**Foldable mini camera quadcopter**

**Who and why**
- For beginners and families who want a pocket flyer that shows live video on a phone.
- Sold online by our own brand and posted singly. Transit damage, broken rotors and dead batteries cause most returns.

**Volume and cost**
- 200,000 a year.
- Factory cost up to US$14 with battery, without handset.

**Size and mass**
- Folded, with blades stowed: within 85 × 80 × 38 mm.
- Open, over the turning rotors: within 145 × 130 mm.
- Flying mass: 47.5 g with battery.

**Flight**
- 15 minutes on a charge.
- Average flying power 12 W at 3.7 V.
- Full thrust at least 1.5 times the weight.
- Control range 70 m in the open.
- 1080p video, with lights that show the nose.

**Handling**
- Unfolds by hand and stays open or folded by itself.
- Takes a 10 N thumb press on any rotor unit.
- Takes a 10 N push at the rotor past the end of the unfolding travel.
- Lands on hard floors without loading the motors.
- Offers a catch for a clip-on guard at each rotor. The guard will be drawn to suit.

**Safety and post**
- A blocked rotor stops within 0.5 s.
- The battery passes UN 38.3.
- Survives a 1 m drop in its carton, folded.

**Returns and repair**
- The owner changes battery and propellers without tools.
- Our repair desk changes a damaged rotor unit with one screwdriver and no soldering.
- Charges from a USB port within 2 hours. The charging lead is packed loose.

**Environment**
- Indoors and calm dry weather.

# The design

**What the limits ask for**

Twelve watts for a quarter of an hour is 3.0 Wh. An 800 mAh lithium polymer cell at 3.7 V holds 2.96 Wh, so there is no reserve. It weighs 15 g, almost a third of the permitted mass. At 47.5 g each rotor must lift 12 g in hover.

The handling loads are far larger than the flight loads. Full thrust is about 0.23 N a rotor, while a thumb gives 10 N. The arms and hinges are therefore sized for hands.

**Large rotors that fold beside the body**

Fixed rotors would save four hinges. Inside the 80 mm folded width they could be only about 38 mm across, and ideal hover power rises as the diameter falls: 54/38 = 1.4 times the power of a 54 mm rotor. The energy budget can't carry that, so the arms fold.

They swing about vertical pivots, the front pair aft and the rear pair forward. The pivots on each side stand 49.5 mm apart. The arms are 18.7 and 19.0 mm long, which leaves about 1 mm between the guard catches of the folded pods. Longer arms would collide.

Open, the front arms point 11° ahead of square and the rear ones 27.5° behind. Front and rear rotors are then 61.9 mm apart, so 54 mm discs clear by 7.9 mm.

**Motors that suit the price**

Brushless motors would last longer, but each needs a three-phase bridge of six switches. A brushed coreless motor needs one low-side transistor and a diode. Four of those serve the US$14 aim. The 7 mm motor drives its propeller directly through a 1 mm shaft.

I estimate 13 g of lift at 18,000 rpm and 23 g at 24,000. Hover takes 0.6 mN·m; at 0.7 mN·m per ampere that is 0.86 A. Flat out the motor gives 1.05 mN·m at 1.5 A. The controller holds the pack's current to 6.5 A and stops any motor that draws over 2 A for 0.2 s. A blocked motor would draw 3 A.

**A fold joint that one screw can't clamp**

Each arm's eye turns on a hollow 3.4 mm post of the lower shell, in a 3.5 mm bore. The post ends in a cone that seats in the upper shell and fixes the gap. The 6.4 mm eye keeps 0.15 mm of end float when the screw is tight. The four hinge screws also close the shells, so no other screws hold the two together.

A tapered finger of the upper shell rides over ridges on the eye. I estimate 20 to 30 mN·m to release an open arm. The motor's reaction is at most 1.05 mN·m, so the arm stays put in flight. The slot's end matches the beam's flank and is the open stop.

A 10 N press at the front rotor gives 148 N·mm at the beam's weakest section, the lead groove 3.9 mm from the pivot. About 4 mm of height remains there, with a section modulus near 11 mm³, so the stress is 13 MPa. ABS yields near 40 MPa, so the beam takes a short press, even with the groove's notch effect. The push past the stop is harsher: 10 × 18.7/3.5 gives at least 53 N between beam and lug.

**A motor pod without slides**

At this volume every plastic piece is injection moulded. A closed pod with side windows would need slides in the arm moulds. I split it into a cup on the arm and a separate cap. The cup's four windows run out open between its legs, so two mould halves can form them.

The can is pushed in from above, between four ribs that are 0.1 mm tight on diameter. It stops on rests 2.1 mm above the floor. A cemented cap closes the top. The soft foot bears under the cup's floor, so landing force goes through the legs and bypasses the motor.

Arms and caps are ABS, which bonds with solvent. Propellers are polypropylene, which bends before it snaps, and feet are TPE. The two propeller hands need separate moulds.

**A battery that is also the belly**

A battery behind a door needs a second floor. A 1 mm sheet of 48 × 26 mm would add about 1.3 g of ABS, so the pack's tray forms the belly and lower tail itself. It slides out aft on rails, and a tongue in the deck clicks into its lid. I estimate a release force of 6 to 9 N.

The 10 × 20 × 40 mm cell has about 0.7 mm above it and 0.6 mm below its middle for swelling. A pierced cell can burn, and air slots in the belly or a catch slot through the lid would leave the pouch open to a thin tool. The tray's floor is therefore closed, and the catch drops into a pocket of the lid with a 0.4 mm floor. Under the pocket 0.3 mm is left above the cell, so it has 0.9 mm in all to swell there, 9% of its thickness. A protection board is to carry a 10 A fuse and a guard that opens at 8.8 A; the model shows neither so far. The charger sits in the USB lead's plug, so the craft doesn't carry it. At 0.6 A, 800 mAh takes 80 minutes plus the final taper.

**Shells, board and wires**

The lower shell carries the deck, posts and rails. It is the one mould with slides: one for the lens opening and two for the rail grooves at the battery's mouth. The upper shell includes the power button as a tongue of its roof. Light-coloured trims are pegged and glued to the shoulders.

One flight board of 22 × 50.8 mm lies above the battery. The bought 1080p camera sits in the chin and looks 11° down. Its Wi-Fi module lies over vents in a small belly cover. Two 3 mm lamps are held between the shells.

Motor leads run under each beam and enter beside the pivot. A loop inside gives the 8 mm that folding draws out. Both 2.4 GHz aerials are quarter-wave wires: 300/(4 × 2.44) = 31 mm.

**Assembly and repair**

The lower shell takes the camera, belly cover, Wi-Fi module, flight board and lamps, all screws being driven from above. Finished arms drop onto their posts and their plugs go in. The upper shell closes everything with four screws. Each motor is then run alone from a bench supply on the battery header, to show that the right corner turns, and only then are the propellers pressed on. The pack is welded separately and slides in last.

For repair, the same four screws release the shell. A worn motor is changed with its arm, by one plug. The desk then repeats the motor run with the propellers off.

**Check against the brief**

- **Folded size:** met at 76 × 72 × 33.5 mm with the blades laid diagonally side by side. Blades left straight across exceed it.
- **Open size:** met, 130 × 116 mm.
- **Mass:** missed. My estimates are body 15.5, pack 20.5, arms 13.2 and rotors 2.8 g, which is 52 g. The buyer must be asked whether 52 g may stand, as 4.5 g less plastic would weaken shells and arms.
- **12 W and 15 minutes:** missed. Motors take 3.4 A and video 0.25 A; with lamps and control the sum is 3.7 A, or nearly 14 W. That gives 13 minutes from a full 800 mAh, and a real cell may give less. Fifteen minutes allows 0.8/0.25 = 3.2 A, so the motors must hover on 2.9 A, or on less if the cell falls short: motors with stronger magnets have to be tried and the flight timed, as a finer winding alone would bring full thrust below 1.5 times the weight.
- **Thrust:** 4 × 23/52 = 1.8 times the weight by estimate; to be tested.
- **Range, 1 m drop, UN 38.3:** to be tested.
- **Video and nose lights:** met by the bought 1080p camera and two forward lamps.
- **Staying open or folded:** to be tested, as the detent torque is an estimate.
- **10 N press:** the beam has margin; post, lugs and soft foot are to be tested.
- **10 N past the stop:** to be tested.
- **Landing path:** met for landings on the feet; a tip-over still loads the motor shafts, which have to be tested for it.
- **Guard catch:** met by a lip on each cup.
- **Blocked rotor:** set to 0.2 s; to be tested.
- **USB charge:** about 90 minutes; to be tested.
- **Battery and propeller change without tools:** provided for; pull-off forces are to be tested.
- **Rotor unit change:** met, with one screwdriver and a plug.
- **Cost:** not costed. Brushed motors, slide-free arms and shared hinge screws serve it, but parts, moulding and labour must be priced against US$14 before release.
- **Environment:** dry use needs no seals; steadiness in calm outdoor air is to be tested.

I accept several weak spots. The blades must be nudged aside and the front arms opened first. The pack comes out only with the arms open. All four motor plugs are alike, so they can be swapped by mistake. The craft would then flip at take-off, so each motor is run alone before the propellers go on. The detent finger stays bent by 0.15 mm at the open stop and may relax; that stays open until its hold is measured after long spells unfolded, and the ridge must be raised if it fades. A failed motor costs a whole arm. The closed pack holds in the cell's heat, so the cell's temperature in flight has to be tested.

**Thirsty motors**

The model that follows still has the present motors. They hold up release, as do the pricing and the test of the cell's heat; the mass waits for the buyer.

design.py (build123d, millimetres) builds the pieces and their assembly, and ends with product, the parts list, where each made piece names the folder of its shop programs. Its other words: bodies: what moves as one, the first standing still; joins: how the copies of a body hold; joints: a tree, each at 0 in the pose drawn; after: joints that move first; holds_by: the pair that keeps a setting, or hand, or load; stops: copies that meet at the end of a range; followers: pushed along until they touch; cables: drawn only; order: each copy with the way it comes from, and how far; show: about six seconds of the product at work; comes_out: pulls right out; limbs: a latch, tab or flap that bends as part of its piece; yearly: how many are made in a year; spec: the ratings, loads, sizes and flows of such a product; drives: what moves each axis; tools: tool points with their payload; balances: it walks, flies, swims or balances. Part 1 of 2:

FILE: design.py
"""Foldable mini camera quadcopter, folded. The nose points to -y, the craft's left side is +x."""

import functools
import math

from build123d import *


ARC = "arc"  # marks a point as the middle of an arc between its neighbours
WALL, THIN, GAP, BLEND, DRAFT, FINE_DRAFT = 1.0, 0.9, 0.1, 0.35, 1.5, 0.6
SHUT_OFF, CORNER = 3.2, 0.5  # lean of the steps on which a mould's halves meet, and the radius of inside corners
SEAM = 18.0  # where the shells meet; the beams are widest there too
PILOT, CLEAR = 1.1, 1.6  # holes for 1.4 mm tapping screws

# Body in plan, left half from nose to tail: at the seam, and below the belly
PLAN = [(0, -37.1, ARC), (8.8, -35.6), (12.2, -32.4, ARC), (16.2, -30.3), (15.6, 0, ARC), (14.0, 31.8), (5.8, 39.0)]
KEEL, KEEL_PLAN = 3.0, [(0, -35.6, ARC), (8.5, -34.2), (11.9, -31.0, ARC), (15.7, -28.7), (15.2, 0, ARC), (13.6, 31.6), (10.0, 34.4)]

# Hood sections: y, height of the crown, x and z of the crease, height of the shoulder, and the roof under crown and crease
HOOD = [(-38, 26.1, 8.6, 26.0, 22.7, 1.1, 1.1), (-28, 27.4, 9.7, 26.7, 22.9, 1.9, 1.6), (-17, 28.4, 11.2, 27.2, 22.9, 1.8, 1.3), (-6, 28.6, 12.6, 26.7, 22.3, 1.7, 1.1)]
HOOD_SHOULDER, UPPER_WALL = 17.0, 1.05
HOOD_END = [(0, -40), (18, -40), (18, -9.4), (12.6, -9.0), (10.5, -6.8)]
RECESS = [(0, -29.7, ARC), (5.9, -28.9), (6.9, -28.3, ARC), (7.5, -27.2), (8.8, -17.0, ARC), (10.3, -5.5)]
# Spine sections: y, height of the crown, x of the crease, x of the edge
SPINE = [(-31, 26.2, 7.6, 9.6), (-17, 27.7, 8.2, 10.8), (-1, 28.4, 8.3, 11.1), (12, 27.9, 8.0, 10.4), (25, 26.8, 7.7, 9.7), (39.5, 24.9, 7.6, 9.6)]
# Its edge steps down from the crease by a shallow facet, a steep chamfer and a ledge: distance from the edge, and drop under the crown
CROWN, SPINE_STEPS, ROOF, ROOF_CHAMFER = 0.2, [(1.2, 0.5), (0.25, 1.7), (0, 1.75)], 1.15, (1.0, 0.9)
SPINE_TAIL = [(0, -33), (13, -33), (13, 25.4), (9.7, 31.8), (5.6, 39.7)]
TAIL_CHAMFER = [(9.6, 31.8, 24.3), (6.55, 36.6, 25.15), (8.5, 31.4, 25.6)]  # three points of its face
# The notch leaves a pointed corner standing at each side: its outline on the spine, the z of its floor at both ends, and the lean of its walls
TAIL_NOTCH, TAIL_NOTCH_Z, NOTCH_LEAN = [(0, 33.3), (4.75, 33.3), (8.1, 39.5)], (24.8, 23.75), 20.0
CROSS_GROOVE = [(0, 24.9), (6.6, 24.9), (8.3, 24.4, ARC), (9.9, 22.9), (9.9, 23.7), (8.5, 25.0, ARC), (6.6, 25.5)]
GROOVE_DEPTH, GROOVE_WIDTH = 0.6, 0.9
TRIANGLES = [(5.9, 12.4, 3.8), (12.5, 17.8, 3.2)]  # y of the sharp apex, y of the base, half width
BUTTON, BUTTON_SLOT, BUTTON_BRIDGE = (-2.4, 5.3, 4.5), 0.6, 3.0
BUTTON_POST, BUTTON_HINGE = 1.8, 0.95  # the post's diameter and the roof's thickness at the tongue's root
SHOULDER = 22.5  # seat of the trims
SCOOP, SCOOP_Z = [(12.9, -8.9), (19, -9.3), (19, 20.8), (12.6, 11.9)], 20.5  # room for the folded pods
TRIM = [(11.3, -7.3), (12.6, -8.6), (12.8, -8.6), (12.6, 12.0), (14.7, 15.0), (13.9, 31.7), (7.6, 37.0), (7.4, 36.7), (10.0, 31.8), (10.0, 24.5), (10.7, 12.0), (11.3, -0.5)]
TRIM_TOP = [(-10, 24.9, 23.2), (10, 25.3, 23.5), (25, 24.4, 23.2), (38, 23.3, 23.0)]  # y, z at x = 10, z at x = 15
TRIM_PEGS, PEG = [(12.0, 16.5), (11.6, 29.8)], 1.2

# Belly sections: y and the half width at which the chamfer begins
BELLY, BELLY_Z, BELLY_R = [(-38, 14.0), (0, 13.4), (40, 11.4)], 3.7, 52.0
BROW_Z, CHIN = 17.0, [(-34.9, 17.0), (-27.6, 3.0)]  # underside of the nose band; slope of the chin in y and z
CAMERA_PAD = [(0, 4.2), (3.4, 4.2), (7.2, 5.9, ARC), (8.8, 9.8), (9.0, 17.4)]  # x and z
LENS_AT, LENS_TILT, LENS_D, CAMERA_SIDE, CAMERA_DEPTH = (0, -33.8, 10.7), 11.0, 7.0, 8.0, 4.0
LAMP_X, LAMP_BOSS, LAMP_FACE, LAMP_FLANGE_Y, LAMP_BACK = 12.7, 5.2, -34.9, -30.3, -29.0
COVER_FRONT, COVER_TOP, BAY_FRONT, BAY_RIM, TAIL_SEAM = -27.2, 8.1, -16.2, 9.2, 31.8
SIDE_NOTCH = [(-15.8, 9.0), (-15.5, 10.2), (-11.9, 10.3), (-11.6, 9.0)]  # y and z
GATE_POCKET, TRAY_GATE_X, COVER_GATE_X = (3.6, 0.6), 7.0, 0.0  # width and depth of the reliefs that clear the gates' vestiges
VENT_D, VENT_PITCH, VENT_Y = 1.3, (4.0, 2.5), -22.2
AERIAL_SCOOP, AERIAL_X, AERIAL_Y = [(0, 2.9), (0.4, 2.9), (1.25, 3.3, ARC), (1.6, 4.2), (1.65, 5.6)], -11.2, (-25.2, -21.4)
GRIP_Y, GRIP_PITCH, GRIP_LENGTHS = -15.2, 1.1, (9.0, 8.6, 8.2, 7.8, 7.4)

# Fold hinges, left side: place, arm length, heading when folded and when open, x of the wall and of its sill, where the lug's tail meets it
FRONT = dict(at=(19.5, -23.9), length=18.7, folded=85.0, open=-11.0, wall=15.7, sill=14.3, tail=-16.1)
REAR = dict(at=(18.4, 25.6), length=19.0, folded=-84.5, open=27.5, wall=13.8, sill=13.6, tail=17.7)
LUG_R, LUG_Z, LUG_SLOT, LUG_CHAMFER = 4.8, (13.0, 22.9), (14.7, 20.5), 0.7
SCREW_SEAT, SCREW_WELL = 21.7, 3.3
# The eye stands in a well of the lower lug, and the post's cone seats in the upper one
POST, POST_CONE, EYE_BORE, EYE_R, EYE_WELL, END_FLOAT = 3.4, (0.3, 0.5), 3.5, 2.8, (7.3, 13.95), 0.15
EYE_Z = (EYE_WELL[1] + END_FLOAT / 2, LUG_SLOT[1] - END_FLOAT / 2)
# Detent: a tapered finger of the upper shell rides over ridges at the foot of the eye
# Its sections: z, inner and outer radius, width toward the lug's wall and toward the beam. The last two blend into the roof
FINGER = [(14.1, 2.92, 3.98, 1.1, 0.75), (15.3, 2.92, 3.99, 1.15, 0.8), (17.0, 2.92, 4.0, 1.6, 2.0), (20.7, 2.9, 4.1, 1.8, 3.9), (21.3, 2.82, 4.25, 1.9, 4.2), (21.6, 2.6, 4.5, 2.05, 4.4)]
FINGER_BEVEL, FINGER_HEEL, HOLD_FLANK, ENTRY_FLANK, FINGER_PRELOAD = 0.55, (0.18, 0.7), 45.0, 35.0, 0.15
# Ridges: crests of the open and the folded ones, z of the crest's top and of the lead-in above it, slope of the crest, flank
RIDGE_TIPS, RIDGE_Z, RIDGE_LEAN, RIDGE_FLANK, FOLDED_RIDGE = (3.38, 3.27), (15.0, 15.8), 4.0, 65.0, (112.0, 3.3)

# Arm: beam sections are x and half width; the last lies in the pod
BEAM, BEAM_Z, BEAM_PAD, PAD_END = [(0.8, 2.45), (2.3, 3.3), (17.5, 3.6)], (15.2, 20.0), 1.8, 11.2
CHANNEL, CHANNEL_RAMP, LEAD_EXIT, LEAD_ROOF, SADDLE_Z = 1.65, (5.0, 8.5), 3.9, 16.35, 16.8
STUD_BACK, STUD_D, STUD_Z = 6.7, 1.8, 13.2
# Pod: a cup on the beam's end, from its floor to the step, and the motor cap above it
POD_R, POD_Z, POD_FLOOR, POD_STEP, POD_NECK, POD_LIP = 4.8, (5.5, 26.3), 6.5, 19.4, 4.6, 1.6
POD_SLOT, POD_SLOT_Z, SLOT_LEAN = 2.4, 22.5, 4.5
# The cup's windows run out between its legs and notch the floor: heading, z of the top, half width
POD_WINDOWS = [(0, 11.8, 1.35), (90, 12.3, 1.35), (180, 17.3, 1.5), (270, 12.3, 1.35)]
JAMB_X, JAMB_SPLAY = (3.6, 4.5), 0.25  # between these, the jambs splay, so that their inner edges lean for the mould's shut-off
POD_PANEL = (15.5, 0.2)  # top and depth of the sunk panel over each side window
HOOK_R, HOOK_WIDTH, HOOK_Z = 5.4, 5.6, 16.0  # takes a propeller guard
COLLAR_R, COLLAR_Z, FOOT_R = 2.4, 3.6, 1.27
FOOT_STEM, FOOT_BARB, FOOT_TOP, FOOT_PLAY = 1.6, 0.35, 7.7, 0.05  # the foot's stem is pulled through the floor until its head springs out
CAP_KEY, CAP_SEAM = (2.0, 1.0), 20.7  # width and height of the lug that clocks the cap in the cup's rim, and the cap's parting line
MOTOR_D, MOTOR_Z, MOTOR_SPARE, SHAFT_D, SHAFT_TOP = 7.0, (8.6, 25.1), 0.15, 1.0, 31.2  # coreless motor 716, and room for a long one
# The bore's radius at the floor and at the mouth, in the cup and in the cap. Four crush ribs grip the can; the shaft sinks into a square bore
POD_BORE, CAP_BORE, CAN_GRIP, RIB_R, CAN_REST, SHAFT_GRIP = (3.6, 3.72), (3.54, 3.6), 0.1, 0.4, 2.6, 0.1
RIB_TOP = 15.0  # the ribs grip where the windows let the cup spring, and taper away under its closed rim

# Propeller. Blade sections: radius, half chord in plan, height of the middle, pitch angle, thickness
PROP_R, HUB_R, HUB_Z, BLADE_HEADING, CAMBER, TRAILING_EDGE = 27.0, 2.15, (26.6, 33.5), 58.5, 0.02, 0.2
TAPER = 1.5  # the blade thins only over the last 1.5 of its chord, so that the edge fills
BLADE = [(1.0, 1.6, 30.0, 35, 1.1), (2.4, 1.9, 30.0, 32, 1.07), (6, 2.7, 30.0, 25, 1.0), (11, 3.5, 30.0, 19, 0.9), (16, 3.8, 30.1, 15, 0.85),
         (21, 3.35, 30.2, 13, 0.85), (24.5, 2.35, 30.3, 12, 0.85), (26.4, 1.2, 30.35, 11.5, 0.7), (PROP_R, 0.35, 30.38, 11, 0.3)]

# Inside
DECK_Z, DECK_WINDOWS = 17.1, [(-3.8, 10.0), (6.8, 6.0)]  # y and length
BAY = [(14.75, BAY_FRONT), (14.3, 0, ARC), (12.55, 35)]
PACK_X, LID_X, LID_Z, LID_PLAY, PACK_LEAD_IN = 11.25, 12.3, (15.9, 16.9), 0.25, 0.6
RAIL_Y, RAIL_X, RAIL_Z, RAIL_LENGTH, RAIL_RAMP = (-11.0, -0.5, 10.0), 11.45, (14.8, 15.88), 5.0, (2.0, 0.85)
MOUTH_RAIL, MOUTH_Z, DECK_LEAD_IN = (23.5, 28.4, 31.6), 13.4, (1.4, 0.5)  # y where it begins, where its ramp begins and ends; foot of the ramp
# Catch: the tongue, and its bump's y, depth, holding and entering flanks, lift when the pack is home, and the floor under its pocket in the lid
CATCH_Y, CATCH_WIDTH, CATCH_TOP, CATCH_RIBS = (15.4, 28.2), 10.0, 18.3, (5.0, 23.0, 19.4)  # the ribs beside it: y from and to, and top
CATCH_AT, CATCH_DEPTH, CATCH_FLANKS, CATCH_PRELOAD, CATCH_FLOOR = 25.6, 1.1, (52.0, 30.0), 0.15, 0.4
CELL, CELL_AT = (20.0, 40.0, 10.0), (0, 13.3, 5.18)  # pouch cell 102040
# Foam pads: width, length, corner and thickness
CELL_PAD, END_PAD, BAROMETER_FOAM = (14.0, 4.0, 1.0, 1.0), (14.0, 7.0, 1.0, 1.5), (5.0, 5.0, 0.8, 5.0)
CELL_PAD_PITCH, END_PAD_Z, PARTITION_Y = 35.0, 9.2, (-8.9, -7.75)
PCB = 0.8
PACK_BOARD, PACK_BOARD_AT = (20.2, 9.8), (0, -10.3, 10.9)
POWER_PITCH, POWER_HOLE, POWER_Z, HEADER_Y, HEADER_FLANGE = 2.5, 1.1, 14.2, -18.7, (5.0, 0.8, 1.4)  # the flange's half width, thickness and half height
CELL_TAB = (5.9, 3.0)  # on the protection board
BOARD_HALF, BOARD_Y, BOARD_Z, BOARD_CORNER = 11.0, (-28.8, 22.0), 20.4, 1.0
BOARD_SCREWS, BOARD_PINS, BOARD_PIN = [(7.6, -8.0), (-7.4, 13.6)], [(-7.6, -8.0), (7.4, 13.6)], 1.4
NOSE_POST, DECK_POST, REST = (6.6, -28.6), (7.6, -15.2), 2.2  # two pairs of posts bear the board under its plugs
SWITCH_AT, SWITCH_HEIGHT, SWITCH_TRAVEL, BAROMETER_AT = (0, 0.6), 1.9, 0.2, (7.1, 3.8)
# Molex Pico-EZmate sockets: x, y and turn; at no turn the leads leave toward the nose. Motors have two poles, the video module three and the lamps four
MOTOR_SOCKETS = [(8.0, -13.6, 90), (-8.0, -13.6, -90), (4.2, 19.1, 180), (-4.2, 19.1, 180)]
LAMP_SOCKET, VIDEO_SOCKET, PLUG_PITCH = (7.0, -23.0, 90), (0, -25.8, 0), 1.2
AERIAL_PAD = (0, 20.6)
VIDEO_BOARD, VIDEO_AT, VIDEO_SCREWS, EAR, EAR_PILOT = (26.4, 10.0), (0, -22.4, 10.9), [(11.3, -19.4), (-11.3, -19.4)], 1.3, 0.3
BOARD_TOP = BOARD_Z + PCB
DECK_END = TAIL_SEAM - GAP + (SEAM - BAY_RIM + 1) * math.tan(math.radians(SHUT_OFF))


def tan(degrees):
    return math.tan(math.radians(degrees))


def polar(r, degrees, about=(0, 0)):
    return about[0] + r * math.cos(math.radians(degrees)), about[1] + r * math.sin(math.radians(degrees))


def both(half):
    """A whole outline from its left half."""
    ends = [p for p in half if p[0] or len(p) > 2]
    return ends + [(-p[0], *p[1:]) for p in reversed(half) if p[0]]


def shifted(points, inset):
    """The outline's points, moved inward."""
    corners = [Vector(*p[:2]) for p in points]
    hand = math.copysign(1, sum(a.cross(b).Z for a, b in zip(corners, corners[1:] + corners[:1])))
    out = []
    for k, p in enumerate(corners):
        a, b = (Vector(0, 0, hand).cross(d).normalized() for d in (p - corners[k - 1], corners[(k + 1) % len(corners)] - p))
        q = p + (a + b) * (inset / (1 + a.dot(b)))
        out.append((q.X, q.Y, *points[k][2:]))
    return out


def outline(points, plane=Plane.XY, inset=0.0):
    """A sketch of lines and arcs through the points."""
    points = shifted(points, inset)
    with BuildSketch(plane) as sketch:
        with BuildLine():
            for k, p in enumerate(points):
                a, b = points[(k + 1) % len(points)], points[(k + 2) % len(points)]
                if len(p) == 2 and len(a) == 2:
                    Line(p, a)
                elif len(p) == 2:
                    ThreePointArc(p, a[:2], b)
        make_face()
    return sketch.sketch


def level(z):
    return Plane.XY.offset(z)


def station(y):
    """The plane across the body at y, with sketch axes x and z."""
    return Plane.XZ.offset(-y)


def drafted(points, z0, z1, draft=DRAFT, inset=0.0):
    """A prism that narrows from z0 to z1."""
    with BuildPart() as prism:
        loft([outline(points, level(z0), inset), outline(points, level(z1), inset + abs(z1 - z0) * tan(draft))], ruled=True)
    return prism.part


def oblong(x0, x1, y0, y1):
    return [(x0, y0), (x1, y0), (x1, y1), (x0, y1)]


def block(x0, x1, y0, y1, z0, z1, draft=0.0):
    return drafted(oblong(x0, x1, y0, y1), z0, z1, draft)


def turned(profile, at=(0, 0)):
    """A body of revolution about a vertical axis, from points of radius and height."""
    with BuildPart() as body:
        revolve(outline(profile, Plane.XZ), Axis.Z)
    return body.part.moved(Pos(*at))


def pin(at, d, z0, z1, draft=0.0):
    """A round boss or hole that narrows from z0 to z1."""
    return turned([(0, z0), (d / 2, z0), (d / 2 - abs(z1 - z0) * tan(draft), z1), (0, z1)], at)


def pair(shape):
    """The shape and its mirror image on the right side."""
    return [shape, shape.mirror(Plane.YZ)]


def swept(sections):
    """A smooth body through left half sections, each given with its y."""
    with BuildPart() as body:
        loft([outline(both(half), station(y)) for y, half in sections])
    return body.part


# ---------------------------------------------------------------- skin


@functools.cache
def spine(wall=0.0, sunk=0.0):
    """The raised back; with a wall, the room under it."""
    roof, sections = wall * ROOF + sunk, []
    for y, z, crease, edge in SPINE:
        top = z - roof
        if wall:
            steps = [(edge - wall - ROOF_CHAMFER[0], top - 2 * CROWN), (edge - wall, top - 2 * CROWN - ROOF_CHAMFER[1])]
        else:
            steps = [(crease, top - CROWN), *((edge - inset, top - drop) for inset, drop in SPINE_STEPS)]
        sections.append((y, [(0, top, ARC), *steps, (edge - wall + 0.15, 19)]))
    return swept(sections)


@functools.cache
def upper_skin(wall=0.0):
    """The body above the seam; with a wall, the room inside it."""
    foot = SEAM - bool(wall)
    plan = drafted(both(PLAN), foot, 30, inset=wall - (SEAM - foot) * tan(DRAFT))
    with BuildPart() as hood:
        add(swept([(y, [(0, z - wall * roof, ARC), (x + wall * (eave - 1.35), crease - wall * eave), (HOOD_SHOULDER, shoulder - 1.3 * wall), (HOOD_SHOULDER, 19)]) for y, z, x, crease, shoulder, roof, eave in HOOD]))
        add(drafted(both(HOOD_END), 18.5, 30, inset=wall), mode=Mode.INTERSECT)
        if not wall:
            add(drafted(both(RECESS), 30, 23.5, inset=-0.1), mode=Mode.SUBTRACT)
    with BuildPart() as back:
        add(spine(wall))
        add(drafted(both(SPINE_TAIL), 18.5, 30, inset=wall - 0.15), mode=Mode.INTERSECT)
        if wall:
            split(bisect_by=station(-11.5), keep=Keep.BOTTOM)
        # The spine's chamfer runs on round the tail's corners
        for side in (1, -1):
            a, b, c = (Vector(side * x, y, z) for x, y, z in TAIL_CHAMFER)
            split(bisect_by=Plane(a, z_dir=side * (b - a).cross(c - a)).offset(-wall), keep=Keep.BOTTOM)
        notch = drafted(both(TAIL_NOTCH), 26.4, 22, draft=NOTCH_LEAN, inset=-wall - 0.25)
        (y0, y1), (z0, z1) = (TAIL_NOTCH[0][1], TAIL_NOTCH[-1][1]), TAIL_NOTCH_Z
        floor = Plane((0, y0, z0 - wall), z_dir=(0, z0 - z1, y1 - y0))
        add(notch.split(floor), mode=Mode.SUBTRACT)
    with BuildPart() as skin:
        add(block(-20, 20, -40, 40, foot - 1, SHOULDER - wall * ROOF))
        add(pair(drafted(SCOOP, 23, SCOOP_Z - wall, inset=-wall)), mode=Mode.SUBTRACT)
        add(hood.part)
        add(back.part)
        add(plan, mode=Mode.INTERSECT)
        if not wall:
            middles = [(e, e @ 0.5) for e in skin.edges()]
            nose = [e for e, p in middles if p.Y < RECESS[0][1] - 0.2 and p.Z > SEAM + GAP]
            shoulders = [e for e, p in middles if abs(p.X) > 15.5 and p.Z > SHOULDER + GAP and e.length > 10]
            creases = [e for e, p in middles if 9.5 < abs(p.X) < 11.5 and p.Z > 26 and -26 < p.Y < -18 and e.length > 20]
            fillet(list(dict.fromkeys(nose + shoulders + creases)), BLEND)
    return skin.part


def belly_height(x):
    return BELLY_Z + BELLY_R - math.sqrt(BELLY_R**2 - x**2)


@functools.cache
def belly(wall=0.0):
    """The crowned and chamfered underside."""
    sections = []
    for y, x in BELLY:
        corner, z = x - 0.65 * wall, belly_height(x) + 0.85 * wall
        sections.append((y, [(0, BELLY_Z + wall, ARC), (corner, z), (corner + 6, z + 6), (corner + 6, 21)]))
    return swept(sections)


def lens_plane(depth=0.0):
    """The face of the camera pad, or a plane so far behind it; its z looks out through the lens."""
    return Plane(LENS_AT, x_dir=(1, 0, 0), z_dir=(0, -1, -tan(LENS_TILT))).offset(-depth)


@functools.cache
def lower_skin(wall=0.0):
    """The body below the seam; with a wall, the room inside it."""
    (y0, z0), (y1, z1) = CHIN
    back = 1.13 * wall
    with BuildPart() as pad:
        extrude(outline(both(CAMERA_PAD), station(-38), wall), amount=-10.5 - 1.5 * wall)
        split(bisect_by=lens_plane(wall), keep=Keep.BOTTOM)
        if wall:
            add(block(-8, 8, -34, -28, 16, SEAM + 1))
        else:
            face = pad.faces().sort_by(Axis.Y)[0]
            fillet([e for e in face.edges() if e.center().Z < BROW_Z], BLEND)
    with BuildPart() as skin:
        loft([outline(both(PLAN), level(SEAM), wall), outline(both(KEEL_PLAN), level(KEEL), wall)], ruled=True)
        if wall:
            extrude(outline(both(PLAN), level(SEAM), wall), amount=1)
        add(belly(wall), mode=Mode.INTERSECT)
        brow = z0 + 2.5 * bool(wall)
        chin = [(-45, brow), (y0 + back - (brow - z0) * (y1 - y0) / (z0 - z1), brow), (y1 + back, z1), (-45, z1)]
        extrude(outline(chin, Plane.YZ), amount=20, both=True, mode=Mode.SUBTRACT)
        add(pad.part)
        if not wall:
            middles = [(e, e @ 0.5) for e in skin.edges()]
            corners = [e for e, p in middles if abs(p.X) > 15.5 and p.Y < -28.5 and COVER_TOP < p.Z < BROW_Z and abs((e % 0.5).Z) > 0.9]
            fillet(corners, BLEND)
    return skin.part


# ---------------------------------------------------------------- hinges and lamps


def opening_way(hinge):
    return math.copysign(1, hinge["open"] - hinge["folded"])


def swing_angle(hinge):
    return abs(hinge["open"] - hinge["folded"])


def on_hinge(hinge, heading):
    return Pos(*hinge["at"]) * Rot(0, 0, heading)


def lug(hinge, z, chamfer=0.0):
    """Half a teardrop lug, from the seam to z."""
    at, way = hinge["at"], -opening_way(hinge)
    tail = (hinge["wall"], hinge["tail"])
    reach = math.dist(at, tail)
    touch = math.degrees(math.atan2(tail[1] - at[1], tail[0] - at[0]) - way * math.acos(LUG_R / reach))
    root = polar(LUG_R, -way * 122, at)
    points = [tail, polar(LUG_R, touch, at), (*polar(LUG_R, -way * 30, at), ARC), root, (hinge["wall"], root[1] + way * (root[0] - hinge["wall"]) * tan(32))]
    lean = abs(z - SEAM) * tan(FINE_DRAFT)
    with BuildPart() as part:
        sections = [outline(points, level(SEAM)), outline(points, level(z - chamfer), lean)]
        if chamfer:
            top = [(hinge["wall"], p[1]) if q[0] == hinge["wall"] else p for p, q in zip(shifted(points, lean + 0.6 * chamfer), points)]
            sections.append(outline(top, level(z)))
        loft(sections, ruled=True)
    return part.part


def beam_section(half):
    """Half of the beam's section, y and z."""
    return [(0.5, BEAM_Z[1]), (half - 0.4, SEAM + 0.6), (half, SEAM, ARC), (half - 0.12, SEAM - 0.6), (half - 0.9, BEAM_Z[0])]


def swing(hinge):
    """The slot in which the arm swings. Its end has the beam's shape and is the open stop."""
    way, half = opening_way(hinge), BEAM[1][1] + 0.03
    end = [(BEAM_PAD + 0.2, LUG_SLOT[1]), *beam_section(half)[1:4], (half - 1.05, LUG_SLOT[0]), (-11, LUG_SLOT[0]), (-11, LUG_SLOT[1])]
    with BuildPart() as slot:
        extrude(outline([(way * p[0], *p[1:]) for p in end], Plane.YZ), amount=8, dir=(1, 0, 0))
        add(block(-9, 0.5, 0, -11 * way, *LUG_SLOT))
        add([pin((0, 0), EYE_WELL[0] + GAP / 2, SEAM, z, FINE_DRAFT) for z in LUG_SLOT])
    with BuildPart() as outside:
        add(slot.part.moved(on_hinge(hinge, hinge["open"])))
        add(block(hinge["wall"] - 0.2, 40, -45, 45, 10, 25), mode=Mode.INTERSECT)
    return outside.part


def doorway(hinge, inner, z0, z1):
    """The opening in the side wall for the detent finger and the motor leads."""
    y, way = hinge["at"][1], -opening_way(hinge)
    return drafted(oblong(inner, hinge["at"][0] - 1.9, y - way * 2.4, y + way * 5.7), z0, z1, FINE_DRAFT)


def finger_pocket(hinge):
    way, (z, _, _, wall, beam) = opening_way(hinge), FINGER[-1]
    return block(2.2, 5.5, -way * (wall + 0.45), way * (beam + 0.5), SEAM - 1, z, FINE_DRAFT).moved(on_hinge(hinge, 180))


def eye_well(hinge):
    """Room in the lower lug for the foot of the eye, its ridges and the finger's tip."""
    d, z = EYE_WELL
    with BuildPart() as well:
        add(pin((0, 0), d - GAP, LUG_SLOT[0] + GAP, z, DRAFT))
        add(block(2.5, 4.7, -1.6, 1.6, LUG_SLOT[0] + GAP, z, DRAFT))
    return well.part.moved(on_hinge(hinge, 180))


def detent_finger(hinge):
    """It stands between the pivot and the body. Its steep flank holds the arm open; the gentle one lets it in."""
    way, sections = opening_way(hinge), []
    hold, entry = FINGER_BEVEL / tan(HOLD_FLANK), FINGER_BEVEL / tan(ENTRY_FLANK)
    for z, inner, outer, wall, beam in FINGER:
        heel = FINGER_HEEL[0] * (z - EYE_WELL[1]) / (LUG_SLOT[1] - EYE_WELL[1])
        section = [(inner, entry - wall), (inner + FINGER_BEVEL, -wall), (outer - heel, -wall), (outer, FINGER_HEEL[1] - wall), (outer, beam), (inner + FINGER_BEVEL, beam), (inner, beam - hold)]
        sections.append(outline([(x, way * y) for x, y in section], level(z)))
    with BuildPart() as finger:
        loft(sections, ruled=True)
    return finger.part.moved(on_hinge(hinge, 180))


def post_cone(at, play=0.0):
    (taper, height), r, z = POST_CONE, POST / 2 - 0.05 + play, LUG_SLOT[1]
    return turned([(0, z), (r, z), (r - taper, z + height), (0, z + height)], at)


def along_lamp(profile):
    """A body of revolution about the left lamp's axis, from points of radius and y."""
    return turned([(r, -y) for r, y in profile]).moved(Pos(LAMP_X, 0, SEAM) * Rot(90, 0, 0))


def lamp_boss():
    r = LAMP_BOSS / 2
    return along_lamp([(0, LAMP_FACE), (r - 0.7, LAMP_FACE), (r, LAMP_FACE + 0.7), (r, LAMP_BACK - 0.9), (0, LAMP_BACK - 0.9)])


def lamp_seat():
    """Room for a 3 mm LED, its flange and its legs."""
    y = LAMP_FLANGE_Y
    body = along_lamp([(0, -37), (1.55, -37), (1.55, y - 1.05), (1.95, y - 1.05), (1.95, y + 0.05), (0, y + 0.05)])
    return [body, block(LAMP_X - 1.6, LAMP_X + 1.6, y, LAMP_BACK + 1.6, SEAM - 0.4, SEAM + 0.4)]


def lamp_corner(z0, z1):
    """The corner of the room that stays solid round the lamp's flange."""
    return drafted(oblong(LAMP_X - 2.7, 20, -40, LAMP_BACK), z0, z1, FINE_DRAFT)


def triangle(apex, base, half, z, inset=0.0):
    with BuildSketch(level(z)) as sketch:
        add(outline([(0, apex), (half, base), (-half, base)], inset=inset))
        fillet(sketch.vertices(), max(1.1 - inset, 0.25))
    return sketch.sketch


# ---------------------------------------------------------------- shells


@functools.cache
def make_upper_shell():
    # The roof is thicker under its grooves
    with BuildPart() as backing:
        extrude(outline(both([(0.8, BUTTON[1] + 0.7), (4.2, 11.0), (4.0, 18.7)]), level(24)), amount=6, dir=(0, 0, 1))
        add(block(-12, 12, CROSS_GROOVE[0][1] - 1.0, CROSS_GROOVE[-1][1] + 1.0, 23.5, 30))
        add(spine(sunk=GROOVE_DEPTH + WALL), mode=Mode.SUBTRACT)
    with BuildPart() as room:
        add(upper_skin(UPPER_WALL))
        add(pair(lamp_corner(30, SEAM - 2)), mode=Mode.SUBTRACT)
        add(block(-10, 10, PLAN[-1][1] - 1.4, 45, 30, SEAM - 2, DRAFT).moved(Pos(0, -0.25)), mode=Mode.SUBTRACT)
        add(backing.part, mode=Mode.SUBTRACT)
    with BuildPart() as lugs:
        for hinge in (FRONT, REAR):
            add(lug(hinge, LUG_Z[1], LUG_CHAMFER))
            add(swing(hinge), mode=Mode.SUBTRACT)
        add(drafted(TRIM, SHOULDER, 24, 0, -GAP), mode=Mode.SUBTRACT)
    with BuildPart() as grooves:
        extrude(outline(both(CROSS_GROOVE), level(24)), amount=6)
        for size in TRIANGLES:
            extrude(triangle(*size, 24), amount=6)
            extrude(triangle(*size, 24, GROOVE_WIDTH), amount=6, mode=Mode.SUBTRACT)
        add(spine(sunk=GROOVE_DEPTH), mode=Mode.SUBTRACT)
    with BuildPart() as slot:
        extrude(triangle(*BUTTON, 25), amount=5)
        extrude(triangle(*BUTTON, 25, BUTTON_SLOT), amount=5, mode=Mode.SUBTRACT)
        add(block(-BUTTON_BRIDGE / 2, BUTTON_BRIDGE / 2, BUTTON[1] - 1.5, BUTTON[1] + 1, 24, 31), mode=Mode.SUBTRACT)
    with BuildPart() as relief:
        add(block(-BUTTON[2], BUTTON[2], BUTTON[1] - 2.2, BUTTON[1] + 0.3, 25, 29, DRAFT))
        add(spine(sunk=BUTTON_HINGE), mode=Mode.INTERSECT)
    with BuildPart() as shell:
        add(upper_skin())
        add(pair(lamp_boss().split(level(SEAM))))
        add(pair(lugs.part))
        add(room.part, mode=Mode.SUBTRACT)
        add(grooves.part, mode=Mode.SUBTRACT)
        # Power button: a tongue of the roof, thinned at its root, with a post down to the switch
        add(slot.part, mode=Mode.SUBTRACT)
        add(relief.part, mode=Mode.SUBTRACT)
        add(pin(SWITCH_AT, BUTTON_POST, 27.6, BOARD_TOP + SWITCH_HEIGHT + GAP, DRAFT))
        # Two ribs carry the barometer's foam
        (x, y), half = BAROMETER_AT, BAROMETER_FOAM[0] / 2
        add([block(x + side * (half - 0.6) - 0.5, x + side * (half - 0.6) + 0.5, y - half, y + half, 27.3, BOARD_TOP + BAROMETER_FOAM[3], DRAFT) for side in (1, -1)])
        for seat in lamp_seat():
            add(pair(seat), mode=Mode.SUBTRACT)
        for hinge in (FRONT, REAR):
            add(pair(doorway(hinge, hinge["wall"] - 1.4, SEAM - 1, LUG_SLOT[1])), mode=Mode.SUBTRACT)
            add(pair(finger_pocket(hinge)), mode=Mode.SUBTRACT)
            add(pair(detent_finger(hinge)))
            add(pair(post_cone(hinge["at"], 0.02)), mode=Mode.SUBTRACT)
            add(pair(pin(hinge["at"], CLEAR, SEAM, LUG_Z[1])), mode=Mode.SUBTRACT)
            add(pair(pin(hinge["at"], SCREW_WELL, LUG_Z[1] + 0.2, SCREW_SEAT, 3)), mode=Mode.SUBTRACT)
        for at in TRIM_PEGS:
            add(pair(pin(at, PEG + 2 * GAP, SHOULDER + 0.1, SHOULDER - ROOF - 0.2)), mode=Mode.SUBTRACT)
    return shell.part


@functools.cache
def make_left_trim():
    with BuildPart() as trim:
        loft([outline([(5, 21), (20, 21), (20, 2 * z1 - z0), (5, 2 * z0 - z1)], station(y)) for y, z0, z1 in TRIM_TOP])
        add(drafted(TRIM, SHOULDER, 26.5, 1), mode=Mode.INTERSECT)
        for at in TRIM_PEGS:
            add(turned([(0, SHOULDER + 0.3), (PEG / 2, SHOULDER + 0.3), (PEG / 2, SHOULDER - 0.7), (PEG / 2 - 0.2, SHOULDER - 0.9), (0, SHOULDER - 0.9)], at))
    return trim.part


def make_right_trim():
    with BuildPart() as trim:
        add(make_left_trim())
        mirror(about=Plane.YZ, mode=Mode.REPLACE)
    return trim.part


def lens_opening(depth):
    """Drawn straight ahead, and wide enough for the tilted barrel; it ends so far behind the pad's face."""
    with BuildPart() as opening:
        with BuildSketch(station(-60)):
            with Locations((0, lens_plane(WALL / 2).origin.Z)):
                Circle(LENS_D / 2 + 0.03)
        extrude(amount=-30)
        split(bisect_by=lens_plane(depth))
    return opening.part


def ear(at):
    """The shelf for the video module and the belly cover's boss."""
    x, y = at
    return block(x - 2, 15.3, y - 2, BAY_FRONT - 0.5, VIDEO_AT[2] - EAR, VIDEO_AT[2])


def sideways(points, x0, x1):
    """A prism across the craft, from points of y and z."""
    with BuildPart() as prism:
        extrude(outline(points, Plane.YZ.offset(x0)), amount=x1 - x0, dir=(1, 0, 0))
    return prism.part


def rail_tab(y):
    """The lid's nose rides up the ramp at its rear end."""
    (low, top), (run, drop), half = RAIL_Z, RAIL_RAMP, RAIL_LENGTH / 2
    return sideways([(y - half, low), (y + half, low), (y + half, top - drop), (y + half - run, top), (y - half, top)], RAIL_X, 15.0 - 0.038 * y)


def rail_window(y):
    """The window in the deck through which the mould forms a rail tab."""
    return block(RAIL_X - 0.3, 14.4 - 0.038 * y, y - RAIL_LENGTH / 2 - 0.3, y + RAIL_LENGTH / 2 + 0.3, SEAM + 1, RAIL_Z[1] - RAIL_RAMP[1], FINE_DRAFT)


def mouth_rail():
    """Bears the lid beside the catch. Its ramp lifts a pack that is offered low, and its leg keeps the lid from passing underneath."""
    (start, knee, end), (low, top) = MOUTH_RAIL, RAIL_Z
    return sideways([(start, low), (knee - 0.5, low), (end - 1.1, MOUTH_Z - 0.6), (end - 0.95, BAY_RIM), (end - 0.05, BAY_RIM), (end, MOUTH_Z), (knee, top), (start, top)], RAIL_X, 13.3)


def mouth_groove():
    """The room over that rail, which a slide forms from the tail."""
    (start, knee, end), top, out = MOUTH_RAIL, RAIL_Z[1], MOUTH_RAIL[2] + 14
    (run, rise), lean = DECK_LEAD_IN, (out - start) * tan(FINE_DRAFT)
    side = [(start - 0.3, top), (knee, top), (end, MOUTH_Z), (out, MOUTH_Z - lean), (out, DECK_Z + rise + lean), (DECK_END + 0.2, DECK_Z + rise), (DECK_END + 0.2 - run, DECK_Z + 0.05), (start - 0.3, DECK_Z)]
    inner, outer = RAIL_X - 0.3, LID_X + LID_PLAY
    with BuildPart() as groove:
        add(sideways(side, 0, 20))
        add(drafted([(inner, start - 1), (outer, start - 1), (outer + lean, out + 1), (inner - lean, out + 1)], 10, 20, 0), mode=Mode.INTERSECT)
    return groove.part


def header_window():
    """The header's neck drops into the bulkhead, and its flange behind it."""
    half, thick, high = HEADER_FLANGE
    with BuildPart() as window:
        add(block(-3.9, 3.9, BAY_FRONT - 2, BAY_FRONT + 5, SEAM + 1, POWER_Z - high - 0.3, FINE_DRAFT))
        add(block(-half - 0.3, half + 0.3, BAY_FRONT, BAY_FRONT + thick + 0.5, DECK_Z - 0.5, SEAM + 1))
    return window.part


def tray_gate_relief():
    # A notch under the bulkhead clears the tray's gate
    width, depth = GATE_POCKET
    return block(TRAY_GATE_X - width / 2, TRAY_GATE_X + width / 2, BAY_FRONT - 2, BAY_FRONT + 1, COVER_TOP - 1, BAY_RIM + depth, 2 * SHUT_OFF)


def catch_bump():
    """Points of y and z, from the holding flank to the entering one."""
    tip, rise = DECK_Z - CATCH_DEPTH, CATCH_DEPTH + 0.2
    return [(CATCH_AT - rise / tan(CATCH_FLANKS[0]), tip + rise), (CATCH_AT, tip), (CATCH_AT + 0.35, tip), (CATCH_AT + 0.35 + rise / tan(CATCH_FLANKS[1]), tip + rise)]


@functools.cache
def make_lower_shell():
    with BuildPart() as nose_room:
        add(lower_skin(WALL))
        add(block(-20, 20, BAY_FRONT - WALL, 45, 0, 25, FINE_DRAFT).moved(Pos(0, -0.2)), mode=Mode.SUBTRACT)
        add(pair(lamp_corner(0, SEAM + 2)), mode=Mode.SUBTRACT)
    with BuildPart() as lugs:
        for hinge in (FRONT, REAR):
            add(lug(hinge, LUG_Z[0]))
            add(swing(hinge), mode=Mode.SUBTRACT)
    with BuildPart() as bay:
        add(drafted(both(BAY), DECK_Z, COVER_TOP - 1, -FINE_DRAFT))
        fillet([e for e in bay.edges() if e.center().Z > COVER_TOP and e.center().Y < TAIL_SEAM], CORNER)
    with BuildPart() as nose_post:
        add(pin(NOSE_POST, REST + GAP, KEEL, COVER_TOP, FINE_DRAFT))
        add(lower_skin(WALL * THIN), mode=Mode.INTERSECT)
        add(pin(NOSE_POST, REST - GAP, COVER_TOP, BOARD_Z, FINE_DRAFT))
    with BuildPart() as shell:
        add(lower_skin())
        # What the belly cover and the battery pack fill
        add(block(-20, 20, COVER_FRONT, 45, 0, COVER_TOP), mode=Mode.SUBTRACT)
        add(block(-20, 20, BAY_FRONT, 45, 0, BAY_RIM), mode=Mode.SUBTRACT)
        add(pack_tail(SEAM + 1).moved(Pos(0, -GAP)), mode=Mode.SUBTRACT)
        add(pair(lamp_boss().split(level(SEAM), Keep.BOTTOM)))
        add(pair(lugs.part))
        add(nose_room.part, mode=Mode.SUBTRACT)
        add(bay.part, mode=Mode.SUBTRACT)
        extrude(outline(SIDE_NOTCH, Plane.YZ), amount=20, both=True, mode=Mode.SUBTRACT)
        # Lens opening, and two ribs that locate the camera
        add(lens_opening(WALL + 0.4), mode=Mode.SUBTRACT)
        rib = block(CAMERA_SIDE / 2 + GAP, CAMERA_SIDE / 2 + 2 * GAP + WALL, -36, -30.2, 5.0, 13.0, FINE_DRAFT)
        add(pair(rib.split(lens_plane(WALL / 2), Keep.BOTTOM)))
        for seat in lamp_seat():
            add(pair(seat), mode=Mode.SUBTRACT)
        add(pair(ear(VIDEO_SCREWS[0])))
        for at in VIDEO_SCREWS:
            add(pin(at, CLEAR, 8, 12), mode=Mode.SUBTRACT)
            add(pin(at, 3.2, 8, VIDEO_AT[2] - EAR + EAR_PILOT), mode=Mode.SUBTRACT)
        # Battery rails, with a wall and a lead-in at the mouth
        for y in RAIL_Y:
            add(pair(rail_window(y)), mode=Mode.SUBTRACT)
            add(pair(rail_tab(y)))
        add(pair(block(LID_X + LID_PLAY, 13.75, REAR["tail"] + 1, MOUTH_RAIL[2], DECK_Z + 0.3, MOUTH_Z - 0.4, FINE_DRAFT)))
        add(pair(mouth_rail()))
        add(pair(mouth_groove()), mode=Mode.SUBTRACT)
        (run, rise), y = DECK_LEAD_IN, DECK_END + 0.2
        add(sideways([(y - run, DECK_Z), (y, DECK_Z), (y, DECK_Z + rise)], 0.3 - RAIL_X, RAIL_X - 0.3), mode=Mode.SUBTRACT)
        # The deck's tongue clicks into the lid, and ribs across and along keep its root from twisting
        half = CATCH_WIDTH / 2
        add(block(-half - 0.5, half + 0.5, CATCH_Y[0] - 0.5, CATCH_Y[1] + 0.5, SEAM - 0.3, CATCH_TOP))
        add(block(-13.3, 13.3, CATCH_Y[0] - 1.3, CATCH_Y[0] - GAP, SEAM - 0.3, CATCH_RIBS[2], DRAFT))
        add(pair(block(half + WALL + GAP, half + 2 * WALL + 2 * GAP, *CATCH_RIBS[:2], SEAM - 0.3, CATCH_RIBS[2], DRAFT)))
        slit = [(half, CATCH_Y[0]), (half + WALL, CATCH_Y[0]), (half + WALL, CATCH_Y[1] + WALL), (-half - WALL, CATCH_Y[1] + WALL), (-half - WALL, CATCH_Y[0]), (-half, CATCH_Y[0]), (-half, CATCH_Y[1]), (half, CATCH_Y[1])]
        extrude(outline(slit, level(DECK_Z - 1)), amount=3, mode=Mode.SUBTRACT)
        add(sideways(catch_bump(), 1 - half, half - 1))
        add(header_window(), mode=Mode.SUBTRACT)
        add(tray_gate_relief(), mode=Mode.SUBTRACT)
        with BuildSketch(level(DECK_Z - 1)):
            for y, length in DECK_WINDOWS:
                with Locations((0, y)):
                    RectangleRounded(9.5, length, 1.5)
        extrude(amount=3, mode=Mode.SUBTRACT)
        # Posts of the flight board
        for at in BOARD_SCREWS + BOARD_PINS:
            add(pin(at, 3.2 if at in BOARD_SCREWS else 2.6, DECK_Z + 0.3, BOARD_Z, DRAFT))
        add(pair(pin(DECK_POST, REST, DECK_Z + 0.3, BOARD_Z, DRAFT)))
        add(pair(nose_post.part))
        for at in BOARD_PINS:
            add(turned([(0, BOARD_Z), (BOARD_PIN / 2, BOARD_Z), (BOARD_PIN / 2, BOARD_TOP), (BOARD_PIN / 2 - 0.3, BOARD_TOP + 0.3), (0, BOARD_TOP + 0.3)], at))
        for at in BOARD_SCREWS:
            add(pin(at, PILOT, DECK_Z - 1, BOARD_TOP), mode=Mode.SUBTRACT)
        # Hinge posts
        for hinge in (FRONT, REAR):
            at, r, floor, top = hinge["at"], POST / 2, EYE_WELL[1], LUG_SLOT[1]
            add(pair(doorway(hinge, hinge["sill"], SEAM + 1, LUG_SLOT[0])), mode=Mode.SUBTRACT)
            add(pair(eye_well(hinge)), mode=Mode.SUBTRACT)
            add(pair(turned([(0, floor), (r + 0.3, floor), (r + 0.11, floor + 0.08, ARC), (r + 0.03, floor + 0.27), (r - 0.05, top), (0, top)], at)))
            add(pair(post_cone(at)))
            add(pair(pin(at, PILOT + 0.08, top + POST_CONE[1], LUG_SLOT[0], 0.7)), mode=Mode.SUBTRACT)
    return shell.part


def aerial_channel():
    return block(AERIAL_X - 0.55, AERIAL_X + 0.55, AERIAL_Y[0] - 1.0, AERIAL_Y[1] - 1.0, 8, 4.0, FINE_DRAFT)

@functools.cache
def make_belly_cover():
    rear = BAY_FRONT - GAP / 2
    with BuildPart() as room:
        add(lower_skin(WALL))
        add(block(-20, 20, rear - WALL - GAP, 45, 0, 25, FINE_DRAFT), mode=Mode.SUBTRACT)
    with BuildPart() as cover:
        add(lower_skin())
        add(block(-20, 20, COVER_FRONT + GAP, rear, COVER_TOP - GAP, 0, FINE_DRAFT), mode=Mode.INTERSECT)
        add(room.part, mode=Mode.SUBTRACT)
        with BuildSketch(level(KEEL)):
            with Locations((0, VENT_Y)), GridLocations(*VENT_PITCH, 3, 3):
                Circle(VENT_D / 2)
        extrude(amount=3, mode=Mode.SUBTRACT)
        # The scoop in which the Wi-Fi aerial ends
        extrude(outline([(p[0] + AERIAL_X, *p[1:]) for p in both(AERIAL_SCOOP)], station(AERIAL_Y[0])), amount=AERIAL_Y[0] - AERIAL_Y[1])
        add(aerial_channel(), mode=Mode.SUBTRACT)
        top = VIDEO_AT[2] - EAR + EAR_PILOT
        for at in VIDEO_SCREWS:
            add(pin(at, 3.1, 5.5, top, FINE_DRAFT))
            add(pin(at, PILOT, 6.1, top + 1), mode=Mode.SUBTRACT)
    return cover.part


# ---------------------------------------------------------------- battery pack


def tail_room(inset):
    """The inside of the pack in plan, at the height of its lid."""
    (x0, y0), (x1, y1) = shifted(both(PLAN), 1.45)[5:7]
    x = PACK_X - THIN
    return shifted(both([(x, BAY_FRONT + 1.05), (x, y0 + (x0 - x) * (y1 - y0) / (x0 - x1)), (x1, y1 - 0.3)]), inset)


@functools.cache
def pack_room():
    with BuildPart() as room:
        add(lower_skin(WALL * THIN))
        add(drafted(tail_room(-0.05), SEAM + 1, KEEL, FINE_DRAFT), mode=Mode.INTERSECT)
        fillet([e for e in room.edges() if e.center().Z < SEAM and e.center().Y < TAIL_SEAM], CORNER)
    return room.part


def pack_tail(top):
    """What of the pack stands out behind the lower shell. The seam between them leans aft."""
    return block(-45, 45, TAIL_SEAM, 70, BAY_RIM - 1, top, SHUT_OFF)


def pack_port():
    """The notch in the front wall for the header's flange, or for the plug of the charging lead."""
    (half, _, high), front = HEADER_FLANGE, BAY_FRONT + GAP / 2
    return block(-half - 0.35, half + 0.35, front - 1, front + 1.6, SEAM, POWER_Z - high - 0.3, FINE_DRAFT)


def cover_gate_relief():
    half, front = GATE_POCKET[0] / 2, BAY_FRONT + GAP / 2
    return block(COVER_GATE_X - half, COVER_GATE_X + half, front - 1, front + GATE_POCKET[1] + 0.07, POWER_Z, COVER_TOP - 1.3, FINE_DRAFT)


@functools.cache
def make_battery_tray():
    front, rim = BAY_FRONT + GAP / 2, BAY_RIM - GAP
    with BuildPart() as gutter:
        add(lower_skin(WALL * THIN))
        add(block(PACK_X + 0.05, 20, front + WALL, TAIL_SEAM - WALL, rim + 1, KEEL, FINE_DRAFT), mode=Mode.INTERSECT)
        fillet(gutter.faces().sort_by(Axis.X)[0].edges().sort_by(Axis.Z)[0], CORNER)
    with BuildPart() as form:
        add(block(-20, 20, front, 45, rim, 0, FINE_DRAFT))
        add(pack_tail(SEAM - GAP))
        # The front corners and the front of the rim are chamfered to lead the pack in
        side = PACK_X + 0.07
        add(sideways([(front, rim - PACK_LEAD_IN), (front + 1.5 * PACK_LEAD_IN, rim), (front, rim)], side, 20), mode=Mode.SUBTRACT)
        add(sideways([(front, rim - PACK_LEAD_IN), (front + 1.5 * PACK_LEAD_IN, rim), (front, rim)], -20, -side), mode=Mode.SUBTRACT)
        add(drafted(both([(side - PACK_LEAD_IN, front), (side, front + PACK_LEAD_IN), (side, TAIL_SEAM + 1)]), rim, LID_Z[0], FINE_DRAFT))
    with BuildPart() as grip:
        with BuildSketch(level(KEEL)):
            for k, length in enumerate(GRIP_LENGTHS):
                with Locations((0, GRIP_Y + k * GRIP_PITCH)):
                    SlotOverall(length, 0.6)
        extrude(amount=1.3)
        add(belly().moved(Pos(0, 0, -0.3)), mode=Mode.INTERSECT)
    y, board_y, inner = CELL_AT[1], PACK_BOARD_AT[1], PACK_X - THIN + 0.3
    with BuildPart() as partition:
        add(block(-inner, inner, *PARTITION_Y, 4.2, LID_Z[0] - 0.6, FINE_DRAFT))
        chamfer(partition.edges().group_by(Axis.Z)[-1].sort_by(Axis.Y)[-1], 0.4)
        add(belly(THIN / 2), mode=Mode.INTERSECT)
        add(pair(block(CELL_TAB[0] - 1.3, CELL_TAB[0] + 1.3, board_y, 0, SEAM, PACK_BOARD_AT[2] + CELL_TAB[1] - 0.9, DRAFT)), mode=Mode.SUBTRACT)
    with BuildPart() as tray:
        add(lower_skin())
        add(form.part, mode=Mode.INTERSECT)
        add(pack_room(), mode=Mode.SUBTRACT)
        add(pair(gutter.part), mode=Mode.SUBTRACT)
        add(grip.part)
        # The cell lies on its two long edges in the hollow floor, which leaves it 1.25 to swell, and 0.9 under the catch's pocket. A partition and a rear stop hold it
        add(partition.part)
        add(block(-5, 5, y + CELL[1] / 2, 35.0, 4.5, 8.0, FINE_DRAFT).split(Plane((0, 34.4, 4.5), z_dir=(0, -1, 0.29))))
        # Slots of the protection board
        add(pair(block(inner - 1.5, inner, board_y + GAP, PARTITION_Y[0] + 0.4, 5.2, LID_Z[0] - 2, FINE_DRAFT)))
        add(pair(block(inner - 1.5, inner, board_y - PCB - WALL - 2 * GAP, board_y - PCB - GAP, 5.2, LID_Z[0] - 2, FINE_DRAFT)))
        add(pair(block(inner - 1.5, inner, board_y - PCB - 0.5, board_y + 0.5, 5.2, PACK_BOARD_AT[2] - PACK_BOARD[1] / 2)))
        # The front wall steps back opposite the belly cover's gate
        half, depth = GATE_POCKET[0] / 2, GATE_POCKET[1]
        add(block(COVER_GATE_X - half - WALL, COVER_GATE_X + half + WALL, front + 0.3, front + depth + WALL, BELLY_Z + THIN / 2, POWER_Z, FINE_DRAFT))
        add([cover_gate_relief(), pack_port()], mode=Mode.SUBTRACT)
    return tray.part


@functools.cache
def make_battery_lid():
    front, (low, top) = BAY_FRONT + GAP / 2, LID_Z
    with BuildPart() as lid:
        extrude(outline(both([(PACK_X - PACK_LEAD_IN, front), (LID_X, front + 1.8), (LID_X, TAIL_SEAM - GAP)]), level(low)), amount=top - low, dir=(0, 0, 1))
        extrude(outline(tail_room(GAP), level(low)), amount=top - low, dir=(0, 0, 1))
        # The nose is ramped above, and under each ear
        add(sideways([(front, top - 0.35), (front + 1, top), (front, top)], -LID_X, LID_X), mode=Mode.SUBTRACT)
        add(pair(sideways([(front, low), (front + 3, low), (front + 1.5, low + 0.3), (front, low + 0.3)], PACK_X + 0.05, LID_X)), mode=Mode.SUBTRACT)
        # Two tabs locate the lid in the front corners of the tray
        inner = PACK_X - THIN - GAP
        add(pair(block(inner - 3, inner, front + 1.15, front + 2.15, low + 0.3, low - 1.2, DRAFT)))
        # The catch's bump bears on the front edge of this pocket, and draws the pack home and down on its rails. A thin floor shields the cell
        edge = CATCH_AT - (top - DECK_Z + CATCH_DEPTH - CATCH_PRELOAD) / tan(CATCH_FLANKS[0])
        add(block(-CATCH_WIDTH / 2 - 0.6, CATCH_WIDTH / 2 + 0.6, edge - 0.6, edge + 3.6, low + 0.3, low - CATCH_FLOOR, DRAFT))
        add(block(-CATCH_WIDTH / 2, CATCH_WIDTH / 2, edge, edge + 3.0, top, low, DRAFT), mode=Mode.SUBTRACT)
    return lid.part


def make_cell():
    with BuildPart() as cell:
        Box(*CELL, align=(Align.CENTER, Align.CENTER, Align.MIN))
        fillet(cell.edges().filter_by(Axis.Y), 2.5)
        fillet(cell.faces().filter_by(Axis.Y).edges(), 0.6)
    return cell.part


def foam_pad(width, length, corner, thickness):
    with BuildPart() as pad:
        with BuildSketch():
            RectangleRounded(width, length, corner)
        extrude(amount=thickness)
    return pad.part


def make_cell_pad():
    return foam_pad(*CELL_PAD)


def make_end_pad():
    return foam_pad(*END_PAD)


def make_protection_board():
    with BuildPart() as board:
        with BuildSketch():
            Rectangle(*PACK_BOARD)
            with Locations((0, POWER_Z - PACK_BOARD_AT[2])), GridLocations(POWER_PITCH, 0, 3, 1):
                Circle(POWER_HOLE / 2, mode=Mode.SUBTRACT)
            with Locations((0, CELL_TAB[1])), GridLocations(2 * CELL_TAB[0], 0, 2, 1):
                Circle(POWER_HOLE / 2, mode=Mode.SUBTRACT)
        extrude(amount=PCB)
    return board.part


def make_battery_socket():
    """Three sprung sleeves for 1 mm pins (plus, thermistor, minus); it stands on the protection board."""
    height = PACK_BOARD_AT[1] - PCB - BAY_FRONT - HEADER_FLANGE[1] - 2 * GAP
    with BuildPart() as socket:
        Box(7.2, 3.0, height, align=(Align.CENTER, Align.CENTER, Align.MIN))
        chamfer(socket.edges().filter_by(Axis.Z).group_by(Axis.Y)[-1], 0.6)
        with Locations((0, 0, height)), GridLocations(POWER_PITCH, 0, 3, 1):
            CounterSinkHole(0.49, 0.85, height - 0.25)
        with GridLocations(POWER_PITCH, 0, 3, 1):
            Cylinder(0.45, PCB + 0.5, align=(Align.CENTER, Align.CENTER, Align.MAX))
    return socket.part


def make_battery_header():
    """Hangs under the flight board and holds three 1 mm pins toward the tail. Body and flange straddle the bulkhead, which takes the pack's push and pull"""
    half, z, back = BAY_FRONT - WALL - HEADER_Y - GAP, POWER_Z - BOARD_Z, BAY_FRONT - HEADER_Y + GAP / 2
    wide, thick, high = HEADER_FLANGE
    with BuildPart() as header:
        add(block(-4.6, 4.6, -half, half, z - high, 0))
        add(block(-wide, wide, back, back + thick, z - high, z + high))
        chamfer(header.edges().group_by(Axis.Z)[0].filter_by(Axis.X), 0.3)
        add(block(-3.7, 3.7, half - 0.5, back + 0.4, z - high, z + high))
        with BuildSketch(station(back + thick)):
            with Locations((0, z)), GridLocations(POWER_PITCH, 0, 3, 1):
                Circle(0.5)
        extrude(amount=-3.8)
        chamfer(header.edges().group_by(Axis.Y)[-1], 0.3)
        with GridLocations(POWER_PITCH, 0, 3, 1):
            Cylinder(0.45, PCB + 0.5, align=(Align.CENTER, Align.CENTER, Align.MIN))
    return header.part


# ---------------------------------------------------------------- arms and rotors


def motor_bore():
    """The can's room in the cup, with a lead-in at the rim."""
    floor, mouth = POD_BORE
    return turned([(0, POD_FLOOR), (floor, POD_FLOOR), (mouth, POD_STEP - 0.25), (mouth + 0.25, POD_STEP), (mouth + 0.25, POD_STEP + 1), (0, POD_STEP + 1)])


def window_back(top):
    """The cone on which the mould's halves meet behind a window: from the notch in the floor up to the bore at the window's top."""
    floor, mouth = POD_BORE
    r = floor + (mouth - floor) * (top - POD_FLOOR) / (POD_STEP - POD_FLOOR)
    return pin((0, 0), 2 * (r + tan(SHUT_OFF)), top + 1, COLLAR_Z, SHUT_OFF)


def pod_window(top, half):
    """A window on +x, with its notch in the floor."""
    low, sections = POD_Z[0] - 1, []
    for z in (low, top):
        inner, outer = half + JAMB_SPLAY - (z - low) * tan(SHUT_OFF), half - (z - low) * tan(FINE_DRAFT)
        side = [(COLLAR_R, inner), (JAMB_X[0], inner), (JAMB_X[1], outer), (POD_R + 0.6 - (z - low) * tan(FINE_DRAFT), outer)]
        sections.append(outline(side + [(x, -y) for x, y in reversed(side)], level(z)))
    with BuildPart() as window:
        loft(sections, ruled=True)
        add(window_back(top), mode=Mode.SUBTRACT)
    return window.part


def pod_panel():
    """What is sunk over a side window, on +x."""
    (_, low, half), (top, depth) = POD_WINDOWS[1], POD_PANEL
    r = POD_R - depth - (SEAM - top) * tan(FINE_DRAFT)
    with BuildPart() as panel:
        add(block(COLLAR_R, POD_R + 0.6, GAP - half, half - GAP, low - 1, top, FINE_DRAFT))
        add(pin((0, 0), 2 * r, top, low - 1, FINE_DRAFT), mode=Mode.SUBTRACT)
    return panel.part


def cap_key(play=0.0):
    """On the side of the beam, under the cap's rim."""
    width, height = CAP_KEY
    return block(-POD_NECK - play, -CAN_REST, -width / 2 - play, width / 2 + play, POD_STEP + 0.3, POD_STEP - height - play, 2 * DRAFT)


def foot_socket():
    """The collar's bore, and the hole in the floor for the foot's stem."""
    r, stem = FOOT_R + 2 * FOOT_PLAY, FOOT_STEM / 2 + FOOT_PLAY
    return turned([(0, COLLAR_Z), (r + 0.25, COLLAR_Z), (r, COLLAR_Z + 0.25), (r - 0.02, POD_Z[0]), (stem, POD_Z[0]), (stem, POD_FLOOR), (0, POD_FLOOR)])


def ridge(tip, half):
    """A ridge on +x of the eye, so many degrees to each side. Its crest leans as the bent finger does, and a ramp above leads the finger on."""
    low, (top, ramp) = EYE_Z[0], RIDGE_Z
    sections = []
    for z, r in ((low, tip), (top, tip - (top - low) * tan(RIDGE_LEAN)), (ramp, EYE_R - 0.05)):
        foot = half + math.degrees((r - EYE_R + 0.3) / tan(RIDGE_FLANK) / EYE_R)
        sections.append(outline([polar(EYE_R - 0.3, -foot), polar(r, -half), (r, 0, ARC), polar(r, half), polar(EYE_R - 0.3, foot)], level(z)))
    with BuildPart() as part:
        loft(sections, ruled=True)
    return part.part


def open_ridge(hinge):
    """So wide that, at the open stop, its edge still holds the finger lifted by the preload."""
    _, inner, _, _, beam = FINGER[0]
    crest = RIDGE_TIPS[0] - (RIDGE_Z[0] - EYE_Z[0]) / 2 * tan(RIDGE_LEAN)
    edge = beam - (FINGER_BEVEL - crest + inner + FINGER_PRELOAD) / tan(HOLD_FLANK)
    return ridge(RIDGE_TIPS[0], abs(hinge["open"]) - math.degrees(math.asin(edge / crest))).rotate(Axis.Z, 180)
